Morning. Our integrator has a customer whose packers lift cartons off a conveyor onto pallets by hand, up to 56 kg each, and their backs are paying for it. They're putting in an air hoist on a jib arm and want us to make the hand-guided vacuum gripper that hangs on its rope. Lids run from 450 x 300 to 1000 x 500 mm, mostly plain corrugated board, dusty and a bit leaky. Packers change size several times a shift, so no tools for that. Figure on 60 grippers a year, and I'd like each to cost us under €3,500 to make.

The hoist is fixed. Its 4 mm rope ends in a swaged eye, 6 mm thick and 14 mm across, for a 6 mm pin. Feeding its cylinder line raises the load, venting lowers it, and it sends an air signal when the rope goes slack. Supply and cylinder line are 10 mm tubes; the slack signal and a "gripped" signal back to the hoist are 6 mm. Air is 6 to 7 bar, we may use 600 l/min for gripping, and there's no electricity out there. Keep the gripper under 20 kg, and the rope eye's pin within 800 mm of the lid.

One person works it with both hands on the handles throughout: grip, release, up and down, with a slow creep for the last centimetres. They need 80 mm between hands and carton, 150 mm of up and down hand movement without tipping the load, and a quarter turn of the carton either way. They'll lean on it, so allow 120 N up or down anywhere on the handles. Grip force should be twice the carton's weight. It mustn't lift on a poor grip or let go in mid-air, and if the air fails the carton should stay up for five minutes.

## Design

**What a 56 kg carton asks**

1. I design for 57 kg, which is 559 N. With 17.5 kg of gripper the rope carries 74.5 kg x 9.81 = 731 N, and 851 N when someone leans on a handle with 120 N. The grip should reach 1,118 N.
2. The handle's worst case is 120 N at the far end of a grip, up to 0.6 m from the handle's root: 72 N m. I size for 80 N m.

**Gripping dusty, leaky board with air alone**

3. With no electricity, the vacuum comes from a compressed-air ejector on the gripper. An electric pump is out. A pump at the hoist would need a thick vacuum hose beside the rope. The bought three-stage ejector draws 210 l/min at -40 kPa, which leaky board needs. It uses 420 l/min at 6 bar, and about 420 x 8/7 = 480 at 7 bar.
4. Six 115 mm bellows cups. At -40 kPa one cup pulls 137 N over its 66 mm waist and 380 N over its 110 mm lip. The true figure lies between, as the bellows wall carries part. Four cups give only 547 N at the waist, less than the carton. Six give 821 to 2,281 N.
5. A manifold behind the mast joins the six cup hoses. Its washable filter unscrews from the top, so dust is cleared without opening the ejector.

**One frame for lids from 450 to 1000 mm**

6. A fixed cup pattern that fits the 450 mm lid leaves 333 mm of a 1000 mm lid beyond the outer cup centres. So two cross arms slide along a beam, a third cross tube is fixed in the middle, and all six cups slide along their tubes. The lips then span 379 to 617 mm one way and 235 to 633 mm the other.
7. Beam, cross tubes, mast and handle arm are all 30 x 30 x 2 mm S235 tube. If the outer arms carry everything, each puts 280 N on the beam, acting at its cups' centres, 209 mm from the mast seat's edge: 59 N m over 1,865 mm³ is 31 MPa. Aluminium would be lighter, but by my estimate steel stays within the mass limit, and it is cheaper to buy and weld, so the cost aim decides it.
8. Sleeves with a 31 mm bore ride on the tubes. A hand lever presses a captive steel shoe on the tube, so no tools are needed. The load hangs on the sleeves, and the clamps only hold position. Screw heads stop the sleeves short of the tubes' ends.

**Hands on the handles, carton level**

9. With a rigid handle, 150 mm of hand movement, 400 mm in front of the rope, would tip the load by some 20°. I hinge the handle on the mast instead, with 35° between two stop bars. The left grip rises 215 mm and stays at least 100 mm in front of a 500 mm carton.
10. At 80 N m the arm sees 80,000 / 1,865 = 43 MPa. The stops act 43 mm from the pivot, so the pivot takes about 1,860 N, or 12 MPa on each polymer bush. Leaning on the left grip's end also twists the arm by 120 N x 254 mm = 30 N m, which can bring one bush to about 18 MPa. A stop bar carries 930 N x 15.5 mm over 84 mm³, about 172 MPa, within the yield of stainless 304, about 205 MPa.
11. The right-hand grip can be set in 20° steps by a ring of 18 face teeth under an M8 bolt. Friction alone could slip and unwind the nut. At 20 N m the bolt pulls about 12.5 kN; on 45° flanks at 8.5 mm radius that holds 106 N m, against 21 N m from the hand.
12. Up and down are two thumb levers on the right grip, each pushing a spool valve. An on-off valve can't creep. Here the first 0.7 mm of a 4.4 mm stroke passes air only round the spool's land, a gap of π x 7 x 0.02 = 0.44 mm². A sloping notch then opens gradually. Grip and release buttons sit by the left hand.

**Never dropping it**

13. While gripping, air reaches the up lever only through a valve that opens at -40 kPa. The release signal passes a valve that opens only on the hoist's slack-rope signal. If that line is lost, the carton stays gripped.
14. A non-return valve shuts the vacuum in when the air fails. Beam and mast are welded tight as a reserve: 675 mm² x 1,080 mm = 0.73 l. A 20 mm tube would give 0.28 l. With cups and hoses I estimate 2 l.

**Hanging and turning**

15. The rope's eye sits in a forked stem that turns on a thrust ball bearing in a steel body. Its nut and lower plug are cross-pinned, since turning could unscrew them. A shackle and quick link join it to the mast.
16. The four air tubes come down as a coil, tied to the control box's lid so that its pull doesn't reach the fittings. The lever valve's tubes run right of the handle arm, the buttons' tubes left.

**Making 60 a year**

At this volume no casting or moulding tool pays back, which also serves the cost aim.

- Tubes: sawn and drilled. Plates, tabs and caps: laser-cut S235, with S355 for the side bar's clamp. Most are welded, and all are powder coated.
- Clamp pads, mast seat and foot, tongue, valve plate and box bars: milled from cut blanks.
- Folded sheet: box chassis and lid in DC01; box cover, button housing with its cover, and saddles in stainless 304.
- Valve block and manifold: milled 6061, with straight bores and ports reached from the outside. Valve tray laser-cut, spacer sawn, grip core turned.
- Clamp shoes in 42CrMo4, swivel pieces in C45, hub and cup sockets in S235, guide plugs and spools in brass: turned. Stop bars and nut bars are sawn from stainless bar, and spool springs coiled from stainless wire.
- Thumb levers: printed in nylon powder, as 120 a year won't carry a mould.
- Bought: ejector, cups, air valves, clamp levers, gauge, indicator, bushes, bearing, fittings, hoses and rope links.

**Building it and getting back in**

1. Weld frame, arms, carriers, mast, bracket, chassis and handle. Each clamp shoe goes in before its pad is welded over it. Leak test beam and mast, then coat.
2. Slide on the arms and carriers; fit stop screws, levers, cups and hose tails.
3. Bolt the mast down over its O-ring; add quick link, hinge bracket and manifold.
4. Screw the box to the mast. Fit the valves on their tray, test them, and screw the tray in. It comes out again with the box still on the mast.
5. Strap on the ejector; hang the handle; add side bar, buttons and lever valve.
6. Run the hoses, tie the coil and close the cover. Its gauge and indicator have service loops, so it opens with both working.
7. Fit shackle, swivel and rope, pin the nuts, then leak test and proof load.

**Check against the brief**

- 56 kg carton: designed for 57 kg; proof load to be tested.
- Twice the weight: to be tested on the customer's dusty, leaky board. The lip area gives 4.1 times, the waist alone 1.5. If the pull at -40 kPa falls short of 1,118 N, the vacuum valve must be set deeper, at most to -55 kPa, where the waists alone give 1,129 N. The ejector draws less air there, so the test must also show that it still gets that deep on this board.
- Lids 450 x 300 to 1000 x 500 mm: met. On the longest lid, 249 mm lies beyond the outer cup centres.
- Size changes without tools: met. Only the right grip's angle needs a spanner.
- Under 20 kg: 17.5 kg by estimate, to be weighed with its hoses.
- Rope pin within 800 mm: met, 702 mm.
- Hoist's rope eye and tubes: met, with a 7 mm fork slot, a 6 mm pin, and two 10 mm and two 6 mm ports.
- "Gripped" signal: missed. It comes from the grip valve, so the hoist gets it as soon as the button is pressed, even on a poor grip. Before the design is released, its tube must move to the outlet of the -40 kPa valve, which also feeds the indicator.
- Air only, 600 l/min: met, about 480 at 7 bar.
- Both hands on the handles: met; all four controls are there.
- Hand room 80 mm: met. The left grip comes nearest at the bottom stop, 195 mm from the carton's edge, less the thickness of the fingers. Hand movement 150 mm: met, 215 mm.
- 120 N on the handles: to be tested. The right grip's threaded stud is a tight place: 120 N x 137 mm on its 9.4 mm neck is about 200 MPa if the shoulder gives no help. That is under the yield of 6061-T6, about 276 MPa, but twice the 97 MPa or so that it endures under repeated leaning. So the grip core, still aluminium in the model, must become a strong steel such as 42CrMo4, or a tightening torque be worked out that keeps its shoulder pressed shut, before the test and release.
- Creep: to be tested.
- Quarter turn: the swivel is free; the coil's pull is to be tested.
- No release in the air: met by the valve circuit.
- No lift on a poor grip: met while gripping, missed just after release. A short press on the release button stops the ejector, yet the up lever still gets air, through the grip valve or the -40 kPa valve, and can lift a tight lid that clings to the cups and then drops beside the packer. Before the design is released, both paths must be shut from that press until the cups have let go; the vacuum at which they do has to be tested.
- Five minutes without air: to be tested on tight lids. A leak of 0.2 l/min costs 50 of 65 kPa, leaving 855 N at the lips but only 308 N at the waists. Missed on porous board, which leaks faster than this reserve can cover. An air receiver at the hoist, about 25 l, would give some 10 s to set down, but doesn't help if the supply tube itself is cut. Before the design is released, it must grow to feed the ejector for all five minutes, behind a check valve that keeps its air out of the failed supply: 420 x 5 = 2,100 l of free air between 6 bar and the lowest pressure that still grips, which a test must find. A second supply tube, run apart from the first, must keep the ejector running when one is cut, or the carton drops beside the packer; each tube must shut off at both ends when cut, or the air escapes through it, and the second may stiffen the quarter turn. The model doesn't have these changes yet: it still lacks the larger receiver with its check valve, the second supply tube and the tubes' shut-offs, as well as the shut-off of the up lever's air after a release press and the "gripped" signal's move to the -40 kPa valve.
- €3,500: not costed; bought parts, making and assembly must be priced before release. Plain steel tube, laser-cut plate, bought valves and no tooling serve it.
- Still open: the empty gripper tips about 9° nose down when the hands let go. The buyer must be asked whether the packers can work with that; if not, it needs a counterweight, far enough behind the mast to do with the 2.5 kg left under the mass limit, which the model doesn't have.

design.py (build123d, millimetres) builds the pieces and their assembly, and ends with product, the parts list, where each made piece names the folder of its shop programs. Its other words: bodies: what moves as one, the first standing still; joins: how the copies of a body hold; joints: a tree, each at 0 in the pose drawn; stops: copies that meet at the end of a range; followers: pushed along until they touch; springs: their two ends; cables: drawn only; order: each copy with the way it comes from, and how far; show: about six seconds of the product at work; stands: false if it is held, hung or bolted down; mounted: what a wall, door or bench holds; part_of: the larger machine; carries: the load of its use; yearly: how many are made in a year; spec: the ratings, loads, sizes and flows of such a product; drives: what moves each axis; tools: tool points with their payload. Part 1 of 3:

FILE: design.py
"""Hand-guided vacuum gripper for cartons of 56 kg: six cups on a sliding frame, hung on the rope of an air hoist."""

import math

from build123d import *


RIGHT, LEFT, BACK, FRONT, UP, DOWN = (1, 0, 0), (-1, 0, 0), (0, 1, 0), (0, -1, 0), (0, 0, 1), (0, 0, -1)
STANDING = (Align.CENTER, Align.CENTER, Align.MIN)

# Threads as (major diameter, pitch); the pipe threads are ISO 228
G18, G14, G38, G12, G34 = (9.728, 0.907), (13.157, 1.337), (16.662, 1.337), (20.955, 1.814), (26.441, 1.814)
M3, M4, M5, M6, M8, M12 = (3, 0.5), (4, 0.7), (5, 0.8), (6, 1), (8, 1.25), (12, 1.75)
M10F, M14F, M16F, M22F, M26F, M38F, M40F, M42F = (10, 1), (14, 1), (16, 1), (22, 1.5), (26, 1), (38, 1.5), (40, 1), (42, 1.5)
clearance = {M3: 3.4, M4: 4.5, M5: 5.5, M6: 6.6, M8: 9}
clinch_hole = 4.2  # for M3 self-clinching nuts

# Carton. All heights below count from its lid, where the cup lips lie
carton_l, carton_w, carton_h, board_t = 1000, 500, 400, 6
payload_kg, supply_bar = 57, 7

# Frame
tube, wall, tube_r = 30, 2, 3
cap_t, cap_lead, end_plate_t, vent_d = 2, 1, 5, 4
sleeve, sleeve_l = 35, 85
cross_l, cross_z = 626, 65
beam_l, beam_z = 680, cross_z + (tube + sleeve) / 2
packing_l, packing_t = sleeve, (sleeve - tube) / 2
pad_l, pad_h, pad_t = 30, 27, 10
# The shoe spreads the stud's force to the tube's corners. Its flange is shut in between sleeve and pad, with 2 of travel
shoe_steps, shoe_lead, shoe_hole, shoe_pocket = [(21, 0, 4), (23, 4, 5)], 1, 21.5, (23.5, 3)
shoe_t = shoe_steps[-1][2]
cup_offset = 38
tab_l, tab_w, tab_t, tab_top = 37, 35, 8, 72
socket_steps = [(24, 0, 22), (22, 22, 30)]
socket_l, tab_hole = socket_steps[-1][2], 22.3
stop_head, rivet_nut_d, rivet_nut_head, rivet_nut_thread = 7, 6, 7, (-3.5, -8.5)
beam_stops, cross_stops = (-335, -124, 124, 335), (-305, 305)
flange_l, flange_w, seat_t, foot_t = 84, 70, 8, 6
flange_holes = [(x, y) for x in (-32, 32) for y in (-23, 23)]
# Beam and mast are welded tight and open to each other through seat and foot: a vacuum reserve of 0.73 l
foot_vent, reserve_hole, foot_groove, foot_groove_depth = 12, 8, (22.4, 16.4), 1.5
seat_z = beam_z + tube / 2
mast_z, mast_l = seat_z + seat_t + foot_t, 400
lug_z = mast_z + mast_l + end_plate_t
lug_w, lug_t, lug_hole, lug_eye = 28, 10, 14, 25.5

# Settings: (x, lever angle) of each sliding arm, and (x, y, lever angle) of each carrier
arms = {"left": (-288, 12), "right": (280, 32)}
carriers = {"left front": (arms["left"][0], -168, 157), "left rear": (arms["left"][0], 160, 63),
            "middle front": (cup_offset, -152, 62), "middle rear": (cup_offset, 122, 30),
            "right front": (arms["right"][0], -154, -23), "right rear": (arms["right"][0], 120, 140)}
unclamp = 60

# Handle root
pivot_y, pivot_z, droop, lifted = -43, 205, 9, 26
cheek_gap, cheek_t, cheek_h, cheek_l = 46, 5, 96, 88
hinge_back_t = 5
hinge_face = -tube / 2 - hinge_back_t
hinge_bolt_x, hinge_bolt_z = 18, 38.5
strap_l, strap_h, strap_t, strap_pitch = 58, 40, 6, 27
pivot_hole, spare_r, spare_angles = 8.2, 37, (20, 45, 100, 135)
stop_bar_d, stop_bar_bore, stop_arm = 10, 6.2, 43
hub_hole, hub_bore, hub_l = 18, 10, 43.4
hub_steps = [(hub_hole - 0.2, 0, hub_l)]
pivot_d, pivot_l, pivot_thread_l = 8, 60, 11  # ISO 7379: both bushes and both cheeks bear on the plain shoulder

# Handle, measured along the arm from its pivot
handle_tail, handle_l = 13, 403
tongue_l, tongue_h, tongue_t, tongue_hole = 35, 24, 12, 8.4
tongue_slot_l, tongue_slot_w, tongue_slot_x, tongue_slot_depth = 22, 5, 16, 12
head_pivot = handle_l - handle_tail + end_plate_t + tongue_l
head_tilt, head_swing = 42, 20
# Tongue and valve plate mesh by a ring of face teeth with 90 degree flanks, whose crests stand above the pitch plane
teeth, teeth_ring, teeth_crest, teeth_relief, teeth_runout = 18, (21, 13), 0.5, 2, 4
teeth_slope = math.tan(math.radians(90 / teeth))
tooth_roots = [(r, teeth_crest + r * teeth_slope) for r in (teeth_ring[1] / 2 - 1, teeth_ring[0] / 2 + 1)]  # (radius, depth) at both ends of a gap
plate_phase = droop + head_tilt + 180 / teeth
side_at, side_d, side_wall, side_l, side_socket = 362, 22, 2, 233, 4
side_plate_l, side_plate_h, side_plate_t = 38, 50, 6
side_holes = [(x, y) for x in (-12, 12) for y in (-18, 18)]
grip_d, grip_l, grip_end = 33, 132, 4

# Button station, hung under the side bar
station_x, station_tilt = -103, 31
button_pad_l, button_pad_w, button_pad_t = 32, 12, 5
button_pad_holes = (-7, 7)
station_t, station_w, station_h, station_top, station_bottom, station_nose = 1.5, 48, 40, 50, 30, 10
station_screws = [(x, z) for x in (-16, 16) for z in (9, 23)]
station_gap, station_bevel, driver_hole = 1.3, 16, 8
panel_hole = 22.5  # IEC 60947-5-1
button_d, button_x, button_travel = 17, 13, 2.5

# Lever valve: x across, y from its face backward, z along the grip
valve_w, valve_d, valve_h = 54, 48, 56
valve_plate_t, spacer_t, spacer_d, spacer_pocket = 8, 20, 28, 14
valve_pivot = (11, 8)
valve_screws = [(6, -21), (6, 21)]
column_x, spool_z = 13.5, -2
face_screws, face_thread_l = [(x, -15.5) for x in (-19, 19)], 6
ear_l, ear_h, ear_slot = 14, 16, 16.6
pin_y, pin_z, pin_d, pin_hole, pin_l = -7.5, 20, 5, 4.98, 50
lever_w, lever_swing, lever_hole, lever_blend = 16, 12, 5.25, 3
lever_play = 0.8  # at the spool, so that a lever at rest never holds its valve open
valve_bore, valve_bore_l, valve_land, valve_land_l, valve_thread_l = 13, 44, 14, 21, 10
port_y, cylinder_port_y, port_thread_l, port_drill, port_drill_l, passage_d = 18, 37, 9, 8.8, 12, 5
gallery_d, gallery_thread_l = 4.2, 6
grip_y, grip_thread_l, grip_drill, grip_drill_l = 22, 21, 10.2, 25
core_steps, core_grooves = [(side_d, -133, 0), (M12[0], 0, 18)], [(9.4, 0, 3)]
tommy_d, tommy_z = 8, -30  # a bar through it tightens the core
plug_steps = [(22, -3, 0), (M16F[0], 0, 7), (valve_land - 0.3, 7, port_y), (valve_bore - 0.3, port_y, 26.5)]
plug_seals = [(11.6, 11.5, 13.5), (10.6, 23, 25)]
plug_grooves = [(14.4, 0, 2), (10, port_y - 3, port_y + 3), *plug_seals]
plug_bore, plug_lead, plug_seat = [(6, -3, 15), (7, 15, plug_steps[-1][2])], 0.5, 1  # stem guide, throat and 45 degree seat
plug_port, plug_slot_w, plug_slot_depth = 4, 3, 1.5  # the slot takes a forked driver, which clears the stem
# The land fits the throat and takes the pressure drop off the seat ring, which lies three quarters sunk behind it
spool_steps = [(plug_bore[0][0] - 0.05, -9, 21.8), (plug_bore[1][0] - 0.04, 21.8, 26.7), (9, 26.7, 29), (6, 29, 39.6)]
spool_seal, spool_waist, seat_seal = (4.23, 7, 8.3), (2.8, 12, spool_steps[0][2]), (4.7, 25.1, 26.7)
# The first 0.7 of the stroke creeps on 0.4 mm2; a sloping notch in the land opens that to 4 mm2 over the next 2.8, and then the throttles set the speed
notch_w, notch_start, notch_slope, notch_l = 4, (3.5, 20.8), 30, 5  # (radius, z) of its axis at the waist
spring_wire, spring_d, spring_coils, spring_free = 0.9, 8.5, 6, 23
spring_z = spool_steps[2][2]
spring_l, spool_stroke = valve_bore_l - spring_z, round(valve_bore_l - spool_steps[-1][2], 1)

# Manifold, behind the mast
manifold_w, manifold_d, manifold_h, manifold_z = 50, 35, 102, 127
manifold_y = tube / 2 + strap_t + manifold_d / 2
manifold_ports, manifold_bore, manifold_thread_l = (12, 43, 74), 15, 12
sense_z, reserve_z, sense_thread_l = 58.5, 27.5, 6
filter_room, filter_head, filter_thread_l = 19, 12, 9
filter_d, filter_bore, filter_l, filter_socket = 14, 11, 75, 5
manifold_screw_z = pivot_z + hinge_bolt_z - strap_pitch - manifold_z
hose_d, hose_bore, tail_hex, tail_l = 18, 12, 6, 32  # hoses are drawn without their wire, wrap and braid

# Control box, right of the mast: u runs backward, v up and w out from the chassis' back
box_bar_l, box_bar_w, box_bar_t = 50, 16, 8
box_bar_h, box_bar_notch = 12, tube + 0.6  # the notch sits over the mast
box_y, box_z = -20, 264
chassis_t, chassis_w, chassis_h, chassis_lip, chassis_floor = 1.5, 158, 271, 16, 77
cover_t, cover_out = 0.8, 78.5
tray_t, tray_w, tray_h, tray_v = 4, 148, 228, 134
tray_windows = [((-50, 182), (32, 92)), ((-57, 95), (18, 60))]  # (u, v) and size
tray_bolts, tray_head_hole = [(-61, 54), (-25, 46), (66, 28), (-25, 240), (68, 240)], 9
lid_lip, lid_gap = 12, 0.3
clamp_levels, clamp_bolt_y = (329, 409), 19
cover_screw_w, cover_screws = 9, (20, 135, 250)
dial_w, gauge_v, indicator_v, gauge_hole = 40, 209, 129, 40.5
grommet_hole, grommets = 24, {"lever": (-56, 27), "button": (-48, 59), "ejector": (58, 48)}  # (u, w)
lid_ports = {"supply": (-5, 16, M14F), "cylinder": (-2, 46, M14F), "set down": (-48, 24, M10F), "signal": (-48, 57, M10F)}
coil_tie, coil_tie_turn, tie_w, tie_t = (60, 62), 34, 7.6, 1.5  # (u, w) on the lid
# Bought valves: place (u, v), size, and push-in ports (u, v, tube)
# Where two tubes share a port, its Y-fitting is drawn as a second port of the valve
valve_ear, valve_ear_t, collet_h = 10, 4.5, 5
valves = {
    "Air distributor": ((-2, 183), (26, 56, 26), {"grip": (0, 15, 8), "lift": (0, -1, 8), "button": (-6, -18, 4), "blow": (6, -18, 4)}),
    "Grip valve": ((45, 103), (34, 66, 22), {"P": (8, 8, 8), "A": (8, -10, 8), "B": (-8, -2, 8), "set": (-8, -26, 4), "reset": (-8, 14, 4), "tell": (-8, 26, 4)}),
    "Vacuum valve": ((45, 222), (34, 50, 22), {"P": (8, 15, 8), "A": (8, -3, 8), "sense": (8, -19, 4), "gauge": (-10, 4, 4), "tell": (-10, -8, 4)}),
    "Shuttle valve": ((-20, 112), (20, 52, 20), {"X": (0, -8, 8), "Y": (0, 14, 8)}),
    "Load guard": ((48, 170), (26, 34, 20), {"P": (-6, -10, 4), "A": (6, 0, 4), "B": (6, -10, 4), "pilot": (-6, 10, 4)}),
    "Blow-off valve": ((29, 38), (26, 30, 18), {"P": (0, 8, 4), "A": (7, -4, 4), "pilot": (-7, -4, 4)}),
}
check_ports, check_port_l = {"Air distributor": ((-13, -18, 13), LEFT), "Shuttle valve": ((0, -26, 10), FRONT)}, 11  # G1/4, for the check valves

# Ejector, left of the mast; z counts from its lower end
ejector_x, ejector_z, ejector_d = -61, 309, 60
nut_bar, nut_bar_l = 8, 50
saddle_t, saddle_gap, saddle_w, band_w, band_t = 1.5, 38, 26, 12, 0.7
saddle_x = -tube / 2 - nut_bar
saddle_h = saddle_x - ejector_x - math.sqrt(ejector_d**2 - saddle_gap**2) / 2
saddle_slot = (6, 7.6)
inlet_steps, housing_steps = [(ejector_d, 0, 10), (M38F[0], 10, 22)], [(ejector_d, 10, 121), (M42F[0], 121, 136)]
housing_bore = [(M38F[0], 10, 124), (24, 124, 136)]
suction_z, boss_d, boss_reach, boss_blend, gauge_port_x = 70, 32, 49, 4, 33
silencer_d, silencer_z, silencer_top, silencer_bevel = 58, 121, 268, (9, 7)
silencer_bore = [(M42F[0], silencer_z, 136), (52, 136, 258), (32, 258, silencer_top)]
cartridge_d, cartridge_z, cartridge_top, nozzle_d = 24, 14, 200, 2.5
# (radius, z) through the Laval nozzle and three stages, each with an entry cone, a mixing length and a diffuser
cartridge_bore = [(4, cartridge_z), (4, 24), (nozzle_d / 2, 30), (nozzle_d / 2, 31), (1.8, 38), (3.5, 38), (3.5, 41), (2.4, 44), (2.4, 60), (2.9, 68),
                  (5, 68), (5, 73), (4, 77), (4, 100), (4.5, 106), (8, 106), (8, 113), (6.5, 118), (6.5, 160), (10, cartridge_top)]
stage_gaps, stage_window, stage_room, flap_l, flap_t = (39.5, 70.5, 109.5), 6, 20, 8, 0.6
non_return_hex, non_return_l, non_return_seat, poppet_stroke = 5, 12, (13, -7, -5), 3

# Suspension
link_wire, link_r, link_l, link_gate, link_gap, link_nut_l = 6, 7.5, 67, 19, 13, 28
link_z = lug_z + lug_eye + lug_hole / 2 - link_r + math.sqrt(link_r**2 - (lug_t / 2) ** 2)
shackle_wire, shackle_r, shackle_l = 5, 4.5, 20
shackle_z = link_z + link_l + shackle_l
swivel_z = shackle_z + 11
swivel_steps, swivel_lead = [(30, 0, 31)], 0.4
swivel_bore = [(M26F[0], 0, 10), (25, 10, 22), (24, 22, 28), (10.5, 28, 31)]
eye_steps, eye_grooves = [(22, -20, -2), (30, -2, 0), (M26F[0], 0, 8)], [(24.4, 0, 1.6)]
eye_t, eye_round, eye_hole = 8, 8, 6.2
stem_steps, stem_grooves = [(9.98, 9.5, 31.5), (22, 31.5, 49)], [(8.6, 17.4, 19)]
fork_w, fork_slot, fork_floor, fork_pin, fork_round, fork_turn = 20, 7, 34.5, 42, 4, 38
# The nut bears on the thrust washer alone. Its pin hole lines up every half turn, which sets 0.25 to 0.75 of end play
swivel_nut_steps, nut_driver_holes, nut_driver_hole = [(20, 10, 19)], [(0, y) for y in (-7.5, 7.5)], 2.5
lock_pin_d, eye_pin_z, nut_pin_z, pin_window = 3, 4.8, 13, 3.5  # ISO 8752; the nut's pin is driven and seen through the windows
clevis_d, clevis_thread_l, split_pin_d, split_pin_z = 6, 9.5, 1.2, 7.8
bearing_z, bearing_h = 19, 9
terminal_l, rope_d, coil_d, tape_d, tape_l = 64, 4, 25, 20, 42
lift_stroke = 1500
guide_z = swivel_z + fork_pin + terminal_l + lift_stroke + 15


# ---------------------------------------------------------------- sketches


def on(at, way=UP, side=None):
    """A place whose z points along way, and whose x along side."""
    return Plane(origin=at, z_dir=way, x_dir=side).location


def contour(steps, edge=0.4):
    """(radius, z) along steps of (diameter, from, to), with the outside corners broken."""
    points = []
    for k, (d, z0, z1) in enumerate(steps):
        low = min(edge, (d - (steps[k - 1][0] if k else 0)) / 4)
        high = min(edge, (d - (steps[k + 1][0] if k + 1 < len(steps) else 0)) / 4)
        points += [(d / 2 - low, z0), (d / 2, z0 + low)] if low > 0 else [(d / 2, z0)]
        points += [(d / 2, z1 - high), (d / 2 - high, z1)] if high > 0 else [(d / 2, z1)]
    return points


def bore_contour(steps, low=0.0, high=0.0):
    """(radius, z) along a stepped bore, with a lead-in at either mouth."""
    (r0, z0), *middle, (r1, z1) = contour(steps, 0)
    return [*([(r0 + low, z0)] if low else []), (r0, z0 + low), *middle, (r1, z1 - high), *([(r1 + high, z1)] if high else [])]


def half_section(points):
    """What lies between a contour and the z axis."""
    with BuildSketch(Plane.XZ) as sketch:
        Polygon((0, points[0][1]), *points, (0, points[-1][1]), align=None)
    return sketch.sketch


def groove_section(grooves):
    with BuildSketch(Plane.XZ) as sketch:
        for d, z0, z1 in grooves:
            with Locations((d / 2, z0)):
                Rectangle(4, z1 - z0, align=Align.MIN)
    return sketch.sketch


def tube_section(size):
    with BuildSketch() as sketch:
        RectangleRounded(size, size, tube_r)
        RectangleRounded(size - 2 * wall, size - 2 * wall, tube_r - wall, mode=Mode.SUBTRACT)
    return sketch.sketch


def circles(d, centres=((0, 0),), plane=Plane.XY):
    with BuildSketch(plane) as sketch:
        with Locations(*centres):
            Circle(d / 2)
    return sketch.sketch


def hexagon(flats, z=0.0):
    with BuildSketch(Plane.XY.offset(z)) as sketch:
        RegularPolygon(flats / 2, 6, major_radius=False)
    return sketch.sketch


def channel(plane, u0, u1, leg0, leg1, t):
    """Section of sheet from u0 to u1 with legs folded up at an inside radius of t; a leg of 0 is left off."""
    outside = [(u0, leg0 or t), (u0, 0), (u1, 0), (u1, leg1 or t)]
    inside = [*([(u1 - t, leg1), (u1 - t, t)] if leg1 else []), *([(u0 + t, t), (u0 + t, leg0)] if leg0 else [])]
    with BuildSketch(plane) as sketch:
        Polygon(*outside, *inside, align=None)
        for u, inward, leg in ((u0, t, leg0), (u1, -t, leg1)):
            if leg:
                fillet(sketch.vertices().sort_by_distance((u, 0, 0))[0], 2 * t)
                fillet(sketch.vertices().sort_by_distance((u + inward, t, 0))[0], t)
    return sketch.sketch


def ring(outside, inside, length):
    with BuildPart() as part:
        with BuildSketch():
            Circle(outside / 2)
            Circle(inside / 2, mode=Mode.SUBTRACT)
        extrude(amount=length)
    return part.part


def plate(length, width, t, corner, hole=0.0, holes=()):
    with BuildPart() as part:
        with BuildSketch():
            RectangleRounded(length, width, corner)
        extrude(amount=t)
        if holes:
            with Locations(*holes):
                Hole(hole / 2)
    return part.part


# ---------------------------------------------------------------- frame


def make_beam():
    with BuildPart() as part:
        extrude(tube_section(tube), beam_l / 2, both=True)
        with Locations(*[on((tube / 2, 0, z), RIGHT) for z in beam_stops]):
            CounterSinkHole(rivet_nut_d / 2, rivet_nut_head / 2, tube / 2, 90)
        extrude(circles(reserve_hole, plane=Plane.XZ), -tube, mode=Mode.SUBTRACT)
    return part.part


def make_cross_tube():
    with BuildPart() as part:
        extrude(tube_section(tube), cross_l / 2, both=True)
        with Locations(*[on((tube / 2, 0, z), RIGHT) for z in cross_stops]):
            CounterSinkHole(rivet_nut_d / 2, rivet_nut_head / 2, tube / 2, 90)
    return part.part


def make_sleeve():
    with BuildPart() as part:
        extrude(tube_section(sleeve), sleeve_l / 2, both=True)
        extrude(circles(shoe_hole, plane=Plane.YZ), sleeve, mode=Mode.SUBTRACT)
    return part.part


def make_mast():
    with BuildPart() as part:
        extrude(tube_section(tube), mast_l)
    return part.part


def cap_blank():
    return plate(tube, tube, cap_t, tube_r)


def make_tube_cap():
    with BuildPart() as part:
        add(cap_blank())
        chamfer(part.edges().group_by(Axis.Z)[-1], cap_lead)  # leads the sleeves on
    return part.part


def make_end_plate():
    return plate(tube, tube, end_plate_t, tube_r)


def make_packing():
    return plate(tube - 2 * tube_r, packing_l, packing_t, 1)


def pad_blank():
    return plate(pad_l, pad_h, pad_t, 2)


def make_clamp_pad():
    with BuildPart() as part:
        add(pad_blank())
        Hole(M8[0] / 2)
        extrude(circles(shoe_pocket[0]), shoe_pocket[1], mode=Mode.SUBTRACT)
    return part.part


def shoe_contour():
    """The nose is chamfered, so that the tube pushes it back on its way in."""
    return [*contour(shoe_steps, shoe_lead)[:2], *contour(shoe_steps, 0)[1:]]


def make_clamp_shoe():
    with BuildPart() as part:
        revolve(half_section(shoe_contour()))
    return part.part


def make_cup_tab():
    return plate(tab_l, tab_w, tab_t, 2, tab_hole, [(cup_offset - (sleeve + tab_l) / 2, 0)])


def make_cup_socket():
    with BuildPart() as part:
        revolve(half_section(contour(socket_steps)))
        Hole(G38[0] / 2)  # G3/8 for the cup below and the hose tail above
    return part.part


def seat_blank():
    return plate(flange_l, flange_w, seat_t, 5, reserve_hole, [(0, 0)])


def make_mast_seat():
    with BuildPart() as part:
        add(seat_blank())
        with Locations(*flange_holes):
            Hole(M8[0] / 2)
        # The reserve's M5 port, in the rear edge
        for d, depth in ((gallery_d, flange_w / 2), (M5[0], sense_thread_l)):
            extrude(circles(d, [(0, seat_t / 2)], Plane.XZ.offset(-flange_w / 2)), depth, mode=Mode.SUBTRACT)
    return part.part


def foot_blank():
    with BuildPart() as part:
        add(plate(flange_l, flange_w, foot_t, 5, clearance[M8], flange_holes))
        Hole(foot_vent / 2)
    return part.part


def make_mast_foot():
    with BuildPart() as part:
        add(foot_blank())
        add(ring(*foot_groove, foot_groove_depth), mode=Mode.SUBTRACT)
    return part.part


def make_lug():
    with BuildPart() as part:
        with BuildSketch():
            Rectangle(lug_w, lug_eye, align=(Align.CENTER, Align.MAX))
            Circle(lug_w / 2)
        extrude(amount=lug_t)
        Hole(lug_hole / 2)
    return part.part


# ---------------------------------------------------------------- handle

hinge_bolts = [(x, z) for x in (-hinge_bolt_x, hinge_bolt_x) for z in (-hinge_bolt_z, hinge_bolt_z)]
strap_holes = [(x, z) for x in (-hinge_bolt_x, hinge_bolt_x) for z in (-strap_pitch / 2, strap_pitch / 2)]
# On a cheek, forward of the pivot and above it
stop_gap = (tube + stop_bar_d) / 2
stop_bars = [tuple(Vector(stop_arm, across).rotate(Axis.Z, angle))[:2] for across, angle in ((-stop_gap, -droop), (stop_gap, lifted))]
cheek_centre = pivot_y - hinge_face + cheek_l - cheek_h / 2
spare_holes = [(cheek_centre + spare_r * math.cos(math.radians(a)), spare_r * math.sin(math.radians(a))) for a in spare_angles]


def make_hinge_back():
    return plate(cheek_gap + 2 * cheek_t, cheek_h, hinge_back_t, 1, clearance[M5], hinge_bolts)


def make_hinge_cheek():
    with BuildPart() as part:
        with BuildSketch():
            with Locations((cheek_centre, 0)):
                Circle(cheek_h / 2)
                Rectangle(cheek_h, cheek_h, align=(Align.MAX, Align.CENTER), mode=Mode.SUBTRACT)
                Rectangle(cheek_l - cheek_h / 2, cheek_h, align=(Align.MAX, Align.CENTER))
        extrude(amount=cheek_t)
        Hole(pivot_hole / 2)
        with Locations(*stop_bars, *spare_holes):
            Hole(clearance[M6] / 2)
    return part.part


def make_hinge_strap():
    return plate(strap_l, strap_h, strap_t, 4, M5[0], strap_holes)


def make_stop_bar():
    return ring(stop_bar_d, stop_bar_bore, cheek_gap)


def make_hub():
    with BuildPart() as part:
        revolve(half_section(contour(hub_steps)))
        revolve(half_section(bore_contour([(hub_bore, 0, hub_l)], 0.5, 0.5)), mode=Mode.SUBTRACT)
    return part.part


handle_vent = handle_l - 2 * tube


def make_handle_arm():
    with BuildPart() as part:
        extrude(tube_section(tube), handle_l)
        extrude(circles(hub_hole, [(0, handle_tail)], Plane.YZ), tube, both=True, mode=Mode.SUBTRACT)
        extrude(circles(vent_d, [(0, handle_vent)], Plane.XZ), tube, mode=Mode.SUBTRACT)
    return part.part


def tooth_gaps(phase):
    """The gaps of a ring of face teeth in the underside of a piece. Their flanks meet at the ring's centre, so that two rings mesh all along."""
    with BuildPart() as gap:
        for r, root in tooth_roots:
            with BuildSketch(Plane.YZ.offset(r)):
                Polygon((0, root), (-root - 0.1, -0.1), (root + 0.1, -0.1), align=None)
        loft(ruled=True)
    return [Rot(0, 0, phase + k * 360 / teeth) * gap.part for k in range(teeth)]


def tongue_blank():
    with BuildPart() as part:
        with BuildSketch():
            Rectangle(tongue_l, tongue_h, align=(Align.MIN, Align.CENTER))
            with Locations((tongue_l, 0)):
                Circle(tongue_h / 2)
        extrude(amount=tongue_t)
    return part.part


def make_tongue():
    with BuildPart() as part:
        add(tongue_blank())
        with Locations((tongue_l, 0)):
            Hole(tongue_hole / 2)
            Cylinder(teeth_ring[1] / 2, teeth_relief, align=STANDING, mode=Mode.SUBTRACT)
            add(ring(teeth_ring[0] + 2 * teeth_runout, teeth_ring[0], teeth_relief), mode=Mode.SUBTRACT)
            for gap in tooth_gaps(0):
                add(gap, mode=Mode.SUBTRACT)
        with BuildSketch(Plane.XZ.offset(-tongue_h / 2)):
            with Locations((tongue_slot_x, tongue_t / 2)):
                SlotOverall(tongue_slot_l, tongue_slot_w)
        extrude(amount=tongue_slot_depth, mode=Mode.SUBTRACT)
    return part.part


def make_side_plate():
    return plate(side_plate_l, side_plate_h, side_plate_t, 6, clearance[M5], side_holes)


def make_side_flange():
    with BuildPart() as part:
        add(make_side_plate())
        Hole((side_d + 0.3) / 2)  # the bar is welded in from both sides
    return part.part


def make_side_bar():
    return ring(side_d, side_d - 2 * side_wall, side_l)


def make_button_pad():
    return plate(button_pad_l, button_pad_w, button_pad_t, 1, M4[0], [(x, 0) for x in button_pad_holes])


def make_button_housing():
    with BuildPart() as part:
        extrude(channel(Plane.YZ, -station_h / 2, station_h / 2, station_top, station_bottom, station_t), station_w / 2, both=True)
        Hole(panel_hole / 2)
        pad_holes = [(x, station_nose) for x in button_pad_holes]
        extrude(circles(clearance[M4], pad_holes, Plane.XZ), station_h, mode=Mode.SUBTRACT)
        # The driver reaches the pad's screws through the floor
        extrude(circles(driver_hole, pad_holes, Plane.XZ), -station_h, mode=Mode.SUBTRACT)
        extrude(circles(clinch_hole, station_screws, Plane.XZ), -station_h, mode=Mode.SUBTRACT)
    return part.part


def make_button_cover():
    half, height = station_w / 2 + station_gap + station_t, station_h + station_t
    with BuildPart() as part:
        extrude(channel(Plane.XZ, -half, half, height, height, station_t), station_top, dir=BACK)
        # The floor ends early, and the sides are bevelled behind it
        with BuildSketch(Plane.YZ):
            Polygon((station_bottom, -1), (station_top, -1), (station_top, station_bevel + 6), (station_bottom, 6), align=None)
        extrude(amount=half, both=True, mode=Mode.SUBTRACT)
        with Locations(*station_screws):
            Hole(clearance[M3] / 2)
    return part.part


def valve_plate_blank():
    with BuildPart() as part:
        with BuildSketch():
            RectangleRounded(spacer_d, valve_h, 1, align=(Align.MIN, Align.CENTER))
        extrude(amount=valve_plate_t)
    return part.part


def make_valve_plate():
    with BuildPart() as part:
        add(valve_plate_blank())
        # Only the teeth touch the tongue; the rest of the face stands 1 clear of it
        Box(spacer_d, valve_h, teeth_relief, align=(Align.MIN, Align.CENTER, Align.MIN), mode=Mode.SUBTRACT)
        with Locations(valve_pivot):
            add(ring(*teeth_ring, teeth_relief))
            for gap in tooth_gaps(plate_phase):
                add(gap, mode=Mode.SUBTRACT)
            Hole(M8[0] / 2)
        with Locations(*valve_screws):
            Hole(M5[0] / 2)
    return part.part


def make_valve_spacer():
    with BuildPart() as part:
        Box(spacer_d, valve_h, spacer_t, align=(Align.MIN, Align.CENTER, Align.MIN))
        with Locations(valve_pivot):
            Hole(spacer_pocket / 2)
        with Locations(*valve_screws):
            Hole(clearance[M5] / 2)
    return part.part


columns = (-column_x, column_x)
valve_ports = [(-column_x, port_y), (column_x, port_y), (0, cylinder_port_y)]  # G1/8: exhaust, supply, cylinder
gallery_l = valve_w / 2 + column_x


def make_valve_block():
    top, bottom, left = Plane.XY.offset(valve_h / 2), Plane.XY.offset(-valve_h / 2), Plane.YZ.offset(-valve_w / 2)
    with BuildPart() as part:
        Box(valve_w, valve_d, valve_h, align=(Align.CENTER, Align.MIN, Align.CENTER))
        # Three ears for the lever pin
        with Locations((0, 0, valve_h / 2)):
            Box(valve_w, ear_l, ear_h, align=(Align.CENTER, Align.MAX, Align.MAX))
            with Locations(*[(x, 0) for x in columns]):
                Box(ear_slot, ear_l, ear_h, align=(Align.CENTER, Align.MAX, Align.MAX), mode=Mode.SUBTRACT)
        extrude(circles(pin_hole, [(pin_y, pin_z)], left), valve_w, mode=Mode.SUBTRACT)
        # Spool bores, stepped so that no O-ring passes the thread or a port
        for d, depth in ((valve_bore, valve_bore_l), (valve_land, valve_land_l), (M16F[0], valve_thread_l)):
            extrude(circles(d, [(x, spool_z) for x in columns], Plane.XZ), -depth, mode=Mode.SUBTRACT)
        for d, depth in ((M16F[0] - M16F[1], valve_thread_l), (valve_land, valve_land_l)):
            with Locations(*[on((x, depth, spool_z), BACK) for x in columns]):
                Cone(d / 2, d / 2 - 1, 0.6, align=STANDING, mode=Mode.SUBTRACT)
        # Ports, and the gallery that joins both spring rooms to the cylinder port
        for d, depth in ((passage_d, valve_h / 2 - spool_z), (port_drill, port_drill_l), (G18[0], port_thread_l)):
            extrude(circles(d, valve_ports, top), -depth, mode=Mode.SUBTRACT)
        for d, depth in ((gallery_d, gallery_l), (M5[0], gallery_thread_l)):
            extrude(circles(d, [(cylinder_port_y, spool_z)], left), depth, mode=Mode.SUBTRACT)
        # Fixings
        extrude(circles(clearance[M5], valve_screws, left), valve_w, mode=Mode.SUBTRACT)
        for d, depth in ((M3[0] - M3[1], face_thread_l + 1), (M3[0], face_thread_l)):
            extrude(circles(d, face_screws, Plane.XZ), -depth, mode=Mode.SUBTRACT)
        for d, depth in ((grip_drill, grip_drill_l), (M12[0], grip_thread_l)):
            extrude(circles(d, [(0, grip_y)], bottom), depth, mode=Mode.SUBTRACT)
    return part.part


def make_guide_plug():
    head = plug_steps[0][1]
    with BuildPart() as part:
        revolve(half_section(contour(plug_steps)))
        revolve(groove_section(plug_grooves), mode=Mode.SUBTRACT)
        revolve(half_section(bore_contour(plug_bore[:1], high=plug_lead)), mode=Mode.SUBTRACT)
        revolve(half_section(bore_contour(plug_bore[1:], high=plug_seat)), mode=Mode.SUBTRACT)
        extrude(circles(plug_port, [(0, port_y)], Plane.XZ), valve_bore, both=True, mode=Mode.SUBTRACT)
        with Locations((0, 0, head)):
            Box(plug_steps[0][0], plug_slot_w, plug_slot_depth, align=STANDING, mode=Mode.SUBTRACT)
    return part.part


def make_spool():
    """Stem, waist, land, spring shoulder and the pilot that ends the stroke."""
    with BuildPart() as part:
        revolve(half_section(contour(spool_steps)))
        revolve(groove_section([spool_seal, spool_waist, seat_seal]), mode=Mode.SUBTRACT)
        with BuildSketch(Plane(Location((notch_start[0], 0, notch_start[1]), (0, notch_slope, 0)))):
            with Locations((notch_w / 2, 0)):
                SlotCenterToCenter(notch_w, notch_w)
        extrude(amount=notch_l, mode=Mode.SUBTRACT)
    return part.part


def make_spool_spring():
    return ring(spring_d, spring_d - 2 * spring_wire, spring_l)


def make_thumb_lever():
    top, neck, tip, push = valve_h / 2 - 1, valve_h / 2 - ear_h, -43, spool_steps[0][1] - lever_play
    with BuildPart() as part:
        with BuildSketch(Plane.YZ):
            with BuildLine():
                # The heel at the top rests on the block, and the flat below the pin pushes the spool
                Polyline((-ear_l, neck), (-ear_l, top), (0, top), (-1.5, pin_z), (-3.5, neck), (push, spool_z + 8), (push, spool_z - 5))
                ThreePointArc((push, spool_z - 5), (-16.5, -22), (-19, tip))
                Line((-19, tip), (-24, tip))
                ThreePointArc((-24, tip), (-23, -12), (-ear_l, neck))
            make_face()
        extrude(amount=lever_w / 2, both=True)
        # Rounded tip
        with BuildSketch(Plane.XZ):
            with Locations((0, tip)):
                RectangleRounded(lever_w, 2 * valve_h, 6, align=(Align.CENTER, Align.MIN))
        extrude(amount=valve_d, both=True, mode=Mode.INTERSECT)
        thumb_face = part.faces().filter_by(GeomType.CYLINDER).sort_by(Axis.Y)[0]
        fillet(thumb_face.edges().sort_by(Axis.Z)[:-1], lever_blend)
        extrude(circles(lever_hole, [(pin_y, pin_z)], Plane.YZ), lever_w, both=True, mode=Mode.SUBTRACT)
    return part.part


def make_grip_core():
    with BuildPart() as part:
        revolve(half_section(contour(core_steps, 1)))
        revolve(groove_section(core_grooves), mode=Mode.SUBTRACT)
        extrude(circles(tommy_d, [(0, tommy_z)], Plane.XZ), side_d, both=True, mode=Mode.SUBTRACT)
    return part.part


# ---------------------------------------------------------------- manifold and control box


def make_manifold():
    with BuildPart() as part:
        Box(manifold_w, manifold_d, manifold_h, align=STANDING)
        with Locations((0, 0, manifold_h)):
            Hole(filter_room / 2, manifold_h - manifold_ports[0])
            Hole(G12[0] / 2, manifold_thread_l)
        with Locations(on((0, 0, manifold_ports[0]), DOWN)):
            Cone(filter_room / 2, 0, 0.3 * filter_room, align=STANDING, mode=Mode.SUBTRACT)  # the drill's point
        # Three G3/8 cup ports on each side
        centres = [(0, z) for z in manifold_ports]
        extrude(circles(manifold_bore, centres, Plane.YZ), manifold_w, both=True, mode=Mode.SUBTRACT)
        for side in (-1, 1):
            extrude(circles(G38[0], centres, Plane.YZ.offset(side * manifold_w / 2)), -side * manifold_thread_l, mode=Mode.SUBTRACT)
        # M5 ports: the vacuum signal on the left; the blow-off, where its jet misses the gauge's line, and the reserve behind
        for plane, half, z in ((Plane.YZ, manifold_w / 2, sense_z), (Plane.XZ, manifold_d / 2, sense_z), (Plane.XZ, manifold_d / 2, reserve_z)):
            for d, depth in ((gallery_d, half), (M5[0], sense_thread_l)):
                extrude(circles(d, [(0, z)], plane.offset(-half)), depth, mode=Mode.SUBTRACT)
        extrude(circles(clearance[M5], [(x, manifold_screw_z) for x in (-hinge_bolt_x, hinge_bolt_x)], Plane.XZ), manifold_d, both=True, mode=Mode.SUBTRACT)
    return part.part


box_bolts = [(y - box_y, z - box_z) for z in clamp_levels for y in (-clamp_bolt_y, clamp_bolt_y)]
valve_bolts = [(u + side * (size[0] + valve_ear) / 2, v) for (u, v), size, _ in valves.values() for side in (-1, 1)]
cover_bolts = [(v, cover_screw_w) for v in cover_screws]
cover_half = chassis_w / 2 + cover_t
tray_face = chassis_t + tray_t


def make_box_chassis():
    half, fold = chassis_w / 2, 2 * chassis_t
    with BuildPart() as part:
        extrude(channel(Plane.XZ.offset(-fold - 1), -half, half, chassis_lip, chassis_lip, chassis_t), chassis_h - fold - 1, dir=BACK)
        extrude(channel(Plane.YZ, 0, chassis_h, chassis_floor, 0, chassis_t), half - fold - 1, both=True)
        with Locations(*box_bolts):
            Hole(clearance[M4] / 2)
        with Locations(*tray_bolts):
            Hole(M3[0] / 2)
        extrude(circles(grommet_hole, grommets.values(), Plane.XZ), -fold, mode=Mode.SUBTRACT)
        extrude(circles(clinch_hole, cover_bolts, Plane.YZ), chassis_w, both=True, mode=Mode.SUBTRACT)
    return part.part


def make_valve_tray():
    with BuildPart() as part:
        with BuildSketch():
            with Locations((0, tray_v)):
                RectangleRounded(tray_w, tray_h, 4)
            for centre, size in tray_windows:
                with Locations(centre):
                    RectangleRounded(*size, 4, mode=Mode.SUBTRACT)
        extrude(amount=tray_t)
        # It lifts off over the heads of the box screws, and box and ejector stay on the mast
        with Locations(*box_bolts):
            Hole(tray_head_hole / 2)
        with Locations(*tray_bolts):
            Hole(clearance[M3] / 2)
        with Locations(*valve_bolts):
            Hole(M3[0] / 2)
    return part.part


def make_box_lid():
    half, depth, fold = cover_half + lid_gap + chassis_t, cover_out + lid_gap + chassis_t, 2 * chassis_t
    with BuildPart() as part:
        extrude(channel(Plane.XZ, -half, half, lid_lip, lid_lip, chassis_t), depth - fold - 0.5, dir=BACK)
        extrude(channel(Plane.YZ, 0, depth, 0, lid_lip, chassis_t), half - fold - 0.5, both=True)
        for u, w, thread in lid_ports.values():
            with Locations((u, w)):
                Hole((thread[0] + 0.5) / 2)
        # Two slots for the tie that holds the coil
        with Locations(Location(coil_tie, coil_tie_turn)):
            with GridLocations(coil_d + tie_t, 0, 2, 1):
                Box(tie_t + 1, tie_w + 1, chassis_t, align=STANDING, mode=Mode.SUBTRACT)
    return part.part


def make_box_cover():
    with BuildPart() as part:
        extrude(channel(Plane.XZ, -cover_half, cover_half, cover_out, cover_out, cover_t), chassis_h - chassis_t, dir=BACK)
        extrude(circles(clearance[M3], [(v, cover_out - w) for v, w in cover_bolts], Plane.YZ), chassis_w, both=True, mode=Mode.SUBTRACT)
        for d, v in ((gauge_hole, gauge_v), (panel_hole, indicator_v)):
            extrude(circles(d, [(v, cover_out - dial_w)], Plane.YZ), chassis_w, mode=Mode.SUBTRACT)
    return part.part


clamp_holes = [(-clamp_bolt_y, 0), (clamp_bolt_y, 0)]


def make_box_bar():
    with BuildPart() as part:
        Box(box_bar_l, box_bar_w, box_bar_h, align=STANDING)
        with Locations((0, 0, box_bar_t)):
            Box(box_bar_notch, box_bar_w, box_bar_h, align=STANDING, mode=Mode.SUBTRACT)
        with Locations(*clamp_holes):
            Hole(clearance[M4] / 2)
    return part.part


def make_nut_bar():
    with BuildPart() as part:
        Box(nut_bar_l, nut_bar, nut_bar, align=STANDING)
        with Locations(*clamp_holes):
            Hole(M4[0] / 2)
    return part.part


def make_saddle():
    half = saddle_gap / 2 + saddle_t
    with BuildPart() as part:
        extrude(channel(Plane.XZ, -half, half, saddle_h, saddle_h, saddle_t), saddle_w / 2, both=True)
        with Locations((0, 0, saddle_slot[0])):
            Box(2 * saddle_gap, band_w + 1, saddle_slot[1] - saddle_slot[0], align=STANDING, mode=Mode.SUBTRACT)
    return part.part


# ---------------------------------------------------------------- swivel


def make_swivel_body():
    with BuildPart() as part:
        revolve(half_section(contour(swivel_steps)))
        revolve(half_section(bore_contour(swivel_bore, swivel_lead, swivel_lead)), mode=Mode.SUBTRACT)
        for d, z in ((lock_pin_d, eye_pin_z), (pin_window, nut_pin_z)):
            extrude(circles(d, [(0, z)], Plane.YZ), swivel_steps[0][0], both=True, mode=Mode.SUBTRACT)
    return part.part


def make_swivel_eye():
    d, z0, z1 = eye_steps[0]
    with BuildPart() as part:
        revolve(half_section([(d / 2, z0), *contour(eye_steps)[2:]]))
        fillet(part.edges().sort_by(Axis.Z)[0], eye_round)
        revolve(groove_section(eye_grooves), mode=Mode.SUBTRACT)
        with Locations(*[(0, side * (eye_t + d) / 2, z0) for side in (-1, 1)]):
            Box(d, d, z1 - z0, align=STANDING, mode=Mode.SUBTRACT)
        extrude(circles(eye_hole, [(0, shackle_z - swivel_z)], Plane.XZ), d, both=True, mode=Mode.SUBTRACT)
        # Drilled together with the body, once it is screwed home
        extrude(circles(lock_pin_d, [(0, eye_pin_z)], Plane.YZ), d, both=True, mode=Mode.SUBTRACT)
    return part.part


def make_swivel_stem():
    d, z0, z1 = stem_steps[-1]
    with BuildPart() as part:
        revolve(half_section([*contour(stem_steps)[:-2], (d / 2, z1)]))
        fillet(part.edges().sort_by(Axis.Z)[-1], fork_round)
        revolve(groove_section(stem_grooves), mode=Mode.SUBTRACT)
        with Locations(*[(side * (fork_w + d) / 2, 0, z0) for side in (-1, 1)]):
            Box(d, d, d, align=STANDING, mode=Mode.SUBTRACT)
        with Locations((0, 0, fork_floor)):
            Box(fork_slot, d, d, align=STANDING, mode=Mode.SUBTRACT)
        extrude(circles(eye_hole, [(0, fork_pin)], Plane.YZ), d, both=True, mode=Mode.SUBTRACT)
        extrude(circles(lock_pin_d, [(0, nut_pin_z)], Plane.YZ.rotated((0, 0, -fork_turn))), d, both=True, mode=Mode.SUBTRACT)
    return part.part


def make_swivel_nut():
    d = swivel_nut_steps[0][0]
    with BuildPart() as part:
        revolve(half_section(contour(swivel_nut_steps)))
        Hole(M10F[0] / 2)
        extrude(circles(lock_pin_d, [(0, nut_pin_z)], Plane.YZ), d, both=True, mode=Mode.SUBTRACT)
        with Locations(*nut_driver_holes):
            Hole(nut_driver_hole / 2)
    return part.part


# ---------------------------------------------------------------- bought ejector, non-return valve and filter


def make_ejector_housing():
    boss_end = Plane.YZ.offset(-boss_reach)
    with BuildPart() as part:
        revolve(half_section(contour(housing_steps, 1)))
        extrude(circles(boss_d, [(0, suction_z)], boss_end), boss_reach)
        fillet(part.edges().filter_by(GeomType.BSPLINE), boss_blend)
        revolve(half_section(bore_contour(housing_bore)), mode=Mode.SUBTRACT)
        for d, depth in ((G34[0] - 2, boss_reach), (G34[0], non_return_l + 2)):
            extrude(circles(d, [(0, suction_z)], boss_end), depth, mode=Mode.SUBTRACT)
        extrude(circles(M5[0], [(-gauge_port_x, suction_z)], Plane.XZ), ejector_d, mode=Mode.SUBTRACT)
    return part.part


def make_inlet_cap():
    with BuildPart() as part:
        revolve(half_section(contour(inlet_steps, 1)))
        revolve(half_section(bore_contour([(G14[0], 0, cartridge_z), (cartridge_d, cartridge_z, inlet_steps[1][2])])), mode=Mode.SUBTRACT)
    return part.part


def make_nozzle_cartridge():
    with BuildPart() as part:
        revolve(half_section(contour([(cartridge_d, cartridge_z, cartridge_top)])))
        revolve(half_section(cartridge_bore), mode=Mode.SUBTRACT)
        # Flaps line the rooms of the two later stages, and shut their windows as the vacuum deepens
        with Locations(*[(0, 0, z) for z in stage_gaps[1:]]):
            Cylinder(stage_room / 2, flap_l, mode=Mode.SUBTRACT)
        for plane in (Plane.XZ, Plane.YZ):
            extrude(circles(stage_window, [(0, z) for z in stage_gaps], plane), cartridge_d, both=True, mode=Mode.SUBTRACT)
    return part.part


def make_stage_flap():
    return ring(stage_room, stage_room - 2 * flap_t, flap_l)


def make_silencer():
    r, (inward, down), (outlet, roof, _) = silencer_d / 2, silencer_bevel, silencer_bore[-1]
    with BuildPart() as part:
        revolve(half_section([(r - 1, silencer_z), (r, silencer_z + 1), (r, silencer_top - down), (r - inward, silencer_top)]))
        revolve(half_section(bore_contour(silencer_bore)), mode=Mode.SUBTRACT)
        # Ribs across the outlet
        with Locations((0, 0, roof + 4)):
            with PolarLocations(0, 3, 0, 180):
                Box(outlet + 2, 2, silencer_top - roof - 4, align=STANDING)
    return part.part


def make_silencer_liner():
    d, z0, z1 = silencer_bore[1]
    return ring(d, silencer_bore[-1][0], z1 - z0)


def make_non_return_valve():
    """The air of the cups comes in at the top and pushes the poppet off the seat below."""
    d, seat, floor = non_return_seat
    with BuildPart() as part:
        revolve(half_section(contour([(G34[0], -non_return_l, 1)])))
        extrude(hexagon(30), non_return_hex)
        revolve(half_section(bore_contour([(22, -non_return_l, seat), non_return_seat, (G12[0], floor, non_return_hex)])), mode=Mode.SUBTRACT)
        with Locations((0, 0, seat)):
            Box(d + 1, 1.5, floor - seat, align=STANDING)
            add(ring(5, 3.1, floor - seat))
        Hole(3.1 / 2)
    return part.part


def make_non_return_poppet():
    d, seat, floor = non_return_seat
    with BuildPart() as part:
        revolve(half_section(contour([(d + 4, seat - 1.5, seat), (3, seat, floor + poppet_stroke), (5, floor + poppet_stroke, floor + poppet_stroke + 1)], 0)))
    return part.part


def make_filter_head():
    seat = filter_socket - filter_thread_l
    with BuildPart() as part:
        revolve(half_section(contour([(G12[0], -filter_thread_l, 1)])))
        extrude(hexagon(24), filter_head)
        revolve(half_section(bore_contour([(filter_d, -filter_thread_l, seat), (filter_bore, seat, 2), (G38[0], 2, filter_head)])), mode=Mode.SUBTRACT)
    return part.part


def make_suction_filter():
    with BuildPart() as part:
        extrude(circles(filter_d + 0.05), -filter_l)
        extrude(circles(filter_bore), 2 - filter_l, mode=Mode.SUBTRACT)
    return part.part


# ---------------------------------------------------------------- bought parts

key_sizes = {3: 2, 4: 3, 5: 4, 6: 5, 8: 6}


def cap_screw(d, length):
    """ISO 4762"""
    with BuildPart() as part:
        revolve(half_section(contour([(d, -length, 0), ({3: 5.5, 4: stop_head, 5: 8.5, 6: 10, 8: 13}[d], 0, d)])))
        extrude(hexagon(key_sizes[d], d), -d / 2, mode=Mode.SUBTRACT)
    return part.part


def shoulder_screw(d, length, thread, thread_l, cross_hole=0.0):
    """ISO 7379, with a hole for a split pin that far beyond the shoulder."""
    head_d, head_h = {6: (10, 4.5), 8: (13, 5.5)}[d]
    with BuildPart() as part:
        revolve(half_section(contour([(thread[0], -length - thread_l, -length), (d - 0.02, -length, 0), (head_d, 0, head_h)], 0.2)))
        extrude(hexagon(d / 2, head_h), -2.5, mode=Mode.SUBTRACT)
        if cross_hole:
            extrude(circles(split_pin_d, [(0, -length - cross_hole)], Plane.YZ), d, both=True, mode=Mode.SUBTRACT)
    return part.part


def make_split_pin():
    """ISO 1234, with its legs spread."""
    r, half = split_pin_d / 2 - 0.1, M5[0] / 2 + 0.6
    with BuildPart() as part:
        Cylinder(r, 2 * half, rotation=(0, 90, 0))
        with Locations((half + 0.8, 0)):
            Torus(0.9, 0.4)
        with Locations((-half, 0)):
            Box(0.6, 6, 2 * r + 0.1)
    return part.part


def make_button_screw():
    """ISO 7380 M3 x 5"""
    with BuildPart() as part:
        revolve(half_section([(1.5, -5), (1.5, 0), (2.85, 0), (2.85, 0.3), (2.4, 1), (1.3, 1.65)]))
        extrude(hexagon(key_sizes[3], 1.65), -1, mode=Mode.SUBTRACT)
    return part.part


def make_rivet_nut():
    """As set in the tube's wall, flush outside and closed inside."""
    r, (top, end) = rivet_nut_d / 2, rivet_nut_thread
    with BuildPart() as part:
        revolve(half_section([(r, end - 3), (r, top), (r + 0.8, top + 0.5), (r + 0.8, -wall), (r, -wall), (r, r - rivet_nut_head / 2), (rivet_nut_head / 2, 0)]))
        Hole(M4[0] / 2, 1.5 - end)
        Hole(r - 0.5, -top)
    return part.part


def make_clinch_nut():
    with BuildPart() as part:
        revolve(half_section(contour([(clinch_hole, -0.9, 0), (6.3, 0, 1.5)], 0)))
        Hole(M3[0] / 2)
    return part.part


def make_port_plug():
    """ISO 4026 M5 x 5"""
    with BuildPart() as part:
        revolve(half_section(contour([(5, -5, 0)])))
        extrude(hexagon(2.5), -2, mode=Mode.SUBTRACT)
    return part.part


def nut(d, flats, height, insert=0.0):
    with BuildPart() as part:
        extrude(hexagon(flats), height)
        if insert:
            revolve(half_section([(0.47 * flats, height), (0.4 * flats, insert)]))
        Hole(d / 2)
    return part.part


def o_ring(bore, cord):
    with BuildPart() as part:
        Torus((bore + cord) / 2, cord / 2)
    return part.part


def make_lever_pin():
    with BuildPart() as part:
        revolve(half_section(contour([(pin_d, 0, pin_l)])))
    return part.part


def make_hinge_bush():
    with BuildPart() as part:
        revolve(half_section(contour([(hub_bore + 0.06, -10, 0), (15, 0, 1)], 0.2)))
        Hole(8.06 / 2)
    return part.part


stud_l, clamp_lever_l = 16, 63  # a lever swings clear of the carton's lid


def make_clamp_lever():
    with BuildPart() as part:
        revolve(half_section([*contour([(M8[0], 0, stud_l), (13.5, stud_l, 22)])[:-2], (6.75, 22), (9, 22), (7.5, 43), (6.5, 44)]))
        for x, z, width, depth in ((3, 35.5, 12, 13), (48, 50, 9, 7), (54, 52, 11, 10), (60, 54, 10, 9), (clamp_lever_l, 55, 6, 5)):
            with BuildSketch(Plane.YZ.offset(x)):
                with Locations((0, z)):
                    RectangleRounded(width, depth, 2.2)
        loft(ruled=True)
        extrude(hexagon(4, 44), -2, mode=Mode.SUBTRACT)
    return part.part


cup_h, cup_neck, seal_t, port_l = 38, tab_top - socket_l, 1, 9


def make_cup_lip():
    with BuildPart() as part:
        with BuildSketch(Plane.XZ):
            with BuildLine():
                Polyline((53, 0), (57.5, 0), (57.5, 1.5))
                ThreePointArc((57.5, 1.5), (46, 6), (36, 13))
                Line((36, 13), (33, 13))
                ThreePointArc((33, 13), (42, 5), (53, 0))
            make_face()
        revolve()
    return part.part


def make_cup_bellows():
    with BuildPart() as part:
        with BuildSketch(Plane.XZ):
            with BuildLine():
                Polyline((47, 24), (33, 31), (33, cup_h - 3))
                RadiusArc((33, cup_h - 3), (30, cup_h), -3)
                Polyline((30, cup_h), (24, cup_h), (24, cup_h - 3), (16, cup_h - 3), (16, 31), (27, 31), (45, 21.5), (33, 15), (33, 13), (36, 13), (47, 18))
                ThreePointArc((47, 18), (49.5, 21), (47, 24))
            make_face()
        revolve()
    return part.part


def make_cup_fitting():
    with BuildPart() as part:
        revolve(half_section(contour([(40, 29, 31), (32, 31, cup_h - 3), (48, cup_h - 3, cup_h), (G38[0], cup_h, cup_neck + port_l)], 0)))
        extrude(hexagon(22, cup_h), cup_neck - seal_t - cup_h)
        Hole(5.5)
        Hole(12, 30)
    return part.part


def make_cup_mesh():
    with BuildPart() as part:
        extrude(circles(24, plane=Plane.XY.offset(29.5)), 0.5)
        with GridLocations(3, 3, 4, 4):
            Hole(1.2)
    return part.part

def make_hose_tail():
    with BuildPart() as part:
        revolve(half_section(contour([(G38[0], -port_l, 1), (hose_bore, 1, tail_l)])))
        extrude(hexagon(19), tail_hex)
        for z in (15, 21, 27):
            revolve(half_section([(6.6, z), (6, z + 4)]))
        Hole(4.5)
    return part.part


def make_hose_clip():
    with BuildPart() as part:
        add(ring(hose_d + 2 * band_t, hose_d, 9))
        with Locations(on((hose_d / 2 + 4.5, 0, 4.5), BACK, RIGHT)):
            Cylinder(4.3, 13)
            Cylinder(3.3, 12, align=STANDING)
    return part.part


def make_ejector_band():
    corner = Vector(saddle_x - ejector_x - saddle_slot[1], saddle_gap / 2 + saddle_t)
    touch = (corner.normalized() * ejector_d / 2).rotate(Axis.Z, math.degrees(math.acos(ejector_d / 2 / corner.length)))
    with BuildPart() as part:
        with BuildSketch():
            with BuildLine():
                Polyline((touch.X, -touch.Y), (corner.X, -corner.Y), corner, touch)
                ThreePointArc(touch, (-ejector_d / 2, 0), (touch.X, -touch.Y))
            inside = make_face()
            offset(amount=band_t)
            add(inside, mode=Mode.SUBTRACT)
        extrude(amount=band_w / 2, both=True)
        with Locations(on((-ejector_d / 2 - 5.7, 0, 0), FRONT, RIGHT)):
            Cylinder(5.5, 18)
            Cylinder(4, 15, align=STANDING)
    return part.part


elbow_reach, elbow_leg, short_port_l = 26, 30, 8


def make_suction_elbow():
    with BuildPart() as part:
        revolve(half_section(contour([(G12[0], -short_port_l, 0), (24, 0, 3), (18, 3, elbow_reach)], 0)))
        with Locations(on((0, 0, elbow_reach), RIGHT, BACK)):
            Sphere(10)
            Cylinder(9, elbow_leg, align=STANDING)
            Cylinder(6, elbow_leg + tail_l - tail_hex, align=STANDING)
        with BuildSketch(Plane.YZ.offset(elbow_leg)):
            with Locations((0, elbow_reach)):
                RegularPolygon(11, 6, major_radius=False)
        extrude(amount=-14)
        Hole(6, elbow_reach + 5)
        extrude(circles(9, [(0, elbow_reach)], Plane.YZ), elbow_leg + tail_l, mode=Mode.SUBTRACT)
    return part.part


def push_in(thread, depth, line, height):
    """A straight push-in fitting, driven by the hexagon in its bore."""
    with BuildPart() as part:
        revolve(half_section(contour([(thread[0], -depth, 0), (round(thread[0]) + 4, 0, height - 2), (line + 4, height - 2, height)], 0.3)))
        extrude(hexagon(0.6 * line), height + depth, both=True, mode=Mode.SUBTRACT)
        with Locations((0, 0, height)):
            Hole(line / 2, 4)
    return part.part


def push_in_elbow(thread, depth, line, height, spout, needle=0):
    """An elbow with its spout toward +x; with a needle on top it is a flow control."""
    with BuildPart() as part:
        top = height + line / 2 + 4
        revolve(half_section([*contour([(thread[0], -depth, 1), (line + 7, 1, top)], 0.5)[:-2], ((line + 7) / 2, top)]))
        fillet(part.edges().sort_by(Axis.Z)[-1], 0.5 if needle else 1.2)
        extrude(hexagon(max(round(thread[0]) + 3, line + 8)), 5)
        extrude(circles(line + 5, [(0, height)], Plane.YZ), spout)
        if needle:
            revolve(half_section(contour([(4, top, top + needle - 5), (10, top + needle - 5, top + needle)])))
        extrude(circles(min(line, thread[0] - 4), plane=Plane.XY.offset(-depth)), depth + height + 1, mode=Mode.SUBTRACT)
        extrude(circles(line - 1, [(0, height)], Plane.YZ), spout, mode=Mode.SUBTRACT)
        extrude(circles(line, [(0, height)], Plane.YZ.offset(spout)), -6, mode=Mode.SUBTRACT)
    return part.part


def make_reserve_elbow():
    """A miniature swivel elbow with its spout toward +x. Its hexagon stays within the seat's edge."""
    line, height, spout = reserve_elbow
    with BuildPart() as part:
        revolve(half_section(contour([(M5[0], -4, 0), (6, 0, height - 4.5), (line + 4.5, height - 4.5, height + 4.5)], 0.3)))
        extrude(hexagon(7), 4)
        extrude(circles(line + 4, [(0, height)], Plane.YZ), spout)
        extrude(circles(2.5, plane=Plane.XY.offset(height + 1)), -height - 5, mode=Mode.SUBTRACT)
        extrude(circles(line - 1, [(0, height)], Plane.YZ), spout, mode=Mode.SUBTRACT)
        extrude(circles(line, [(0, height)], Plane.YZ.offset(spout)), -6, mode=Mode.SUBTRACT)
    return part.part


def release_collar(line, height, spout):
    with BuildPart() as part:
        with Locations(on((spout, 0, height), RIGHT)):
            add(ring(line + 7, line, collar_l))
    return part.part


def make_exhaust_throttle():
    with BuildPart() as part:
        revolve(half_section(contour([(G18[0], -7, 0), (13, 0, 6), (5, 6, 47)])))
        extrude(hexagon(14, 5), 24)
        extrude(hexagon(11, 30), 4)
        Hole(2.5, 20)
        extrude(circles(4, [(0, 17)], Plane.XZ), 10, both=True, mode=Mode.SUBTRACT)
    return part.part


def box_valve(name):
    _, (width, height, depth), ports = valves[name]
    with BuildPart() as part:
        add(plate(width, height, depth, 2))
        add(plate(width + 2 * valve_ear, 12, valve_ear_t, 2, clearance[M3], [(side * (width + valve_ear) / 2, 0) for side in (-1, 1)]))
        for u, v, line in ports.values():
            with Locations((u, v, depth)):
                add(ring(line + 5, line, collet_h))
        if name in check_ports:
            with Locations(on(*check_ports[name])):
                Hole(G14[0] / 2, check_port_l)
    return part.part


gauge_l, indicator_l = 30, 26


def make_gauge():
    with BuildPart() as part:
        revolve(half_section(contour([(9, -gauge_l, -20), (M40F[0], -20, 0), (44, 0, 5)], 0.8)))
        revolve(half_section(bore_contour([(38, 2, 3), (36, 3, 5)])), mode=Mode.SUBTRACT)
        revolve(half_section(bore_contour([(4, -gauge_l, 6 - gauge_l)])), mode=Mode.SUBTRACT)
    return part.part


def make_gauge_dial():
    with BuildPart() as part:
        extrude(circles(38, plane=Plane.XY.offset(2)), 1)
        with Locations((0, 0, 3)):
            with PolarLocations(15.5, 11, -45, 270, endpoint=True):
                Box(4, 0.8, 0.6, mode=Mode.SUBTRACT)
            Cylinder(2, 1.2, align=STANDING)
            Box(14, 1, 0.8, rotation=(0, 0, -45), align=(Align.MIN, Align.CENTER, Align.MIN))
    return part.part


def make_indicator():
    with BuildPart() as part:
        revolve(half_section(contour([(9, -indicator_l, -16), (M22F[0], -16, 0), (27, 0, 14)], 0.8)))
        revolve(half_section(bore_contour([(20, 10, 14)])), mode=Mode.SUBTRACT)
        revolve(half_section(bore_contour([(4, -indicator_l, 6 - indicator_l)])), mode=Mode.SUBTRACT)
    return part.part


def make_indicator_lens():
    with BuildPart() as part:
        extrude(circles(20, plane=Plane.XY.offset(10)), 11)
        fillet(part.edges().sort_by(Axis.Z)[-1], 7)
    return part.part


bezel_h, bezel_t, button_face, button_neck, button_valve_l = 7, 1.5, (45, 27), 14, 36
button_places = [(-button_x, 0), (button_x, 0)]


def make_button_head():
    with BuildPart() as part:
        add(plate(*button_face, bezel_h, 2.5))
        revolve(half_section(contour([(M22F[0], -button_neck, 1)])))
        extrude(circles(button_d + 0.3, button_places, Plane.XY.offset(1)), bezel_h, mode=Mode.SUBTRACT)
    return part.part


def make_button_bezel():
    with BuildPart() as part:
        add(plate(*[size + 2 * bezel_t for size in button_face], bezel_h, 2.5 + bezel_t))
        chamfer(part.edges().group_by(Axis.Z)[-1], 1)
        add(plate(*button_face, bezel_h, 2.5), mode=Mode.SUBTRACT)
    return part.part
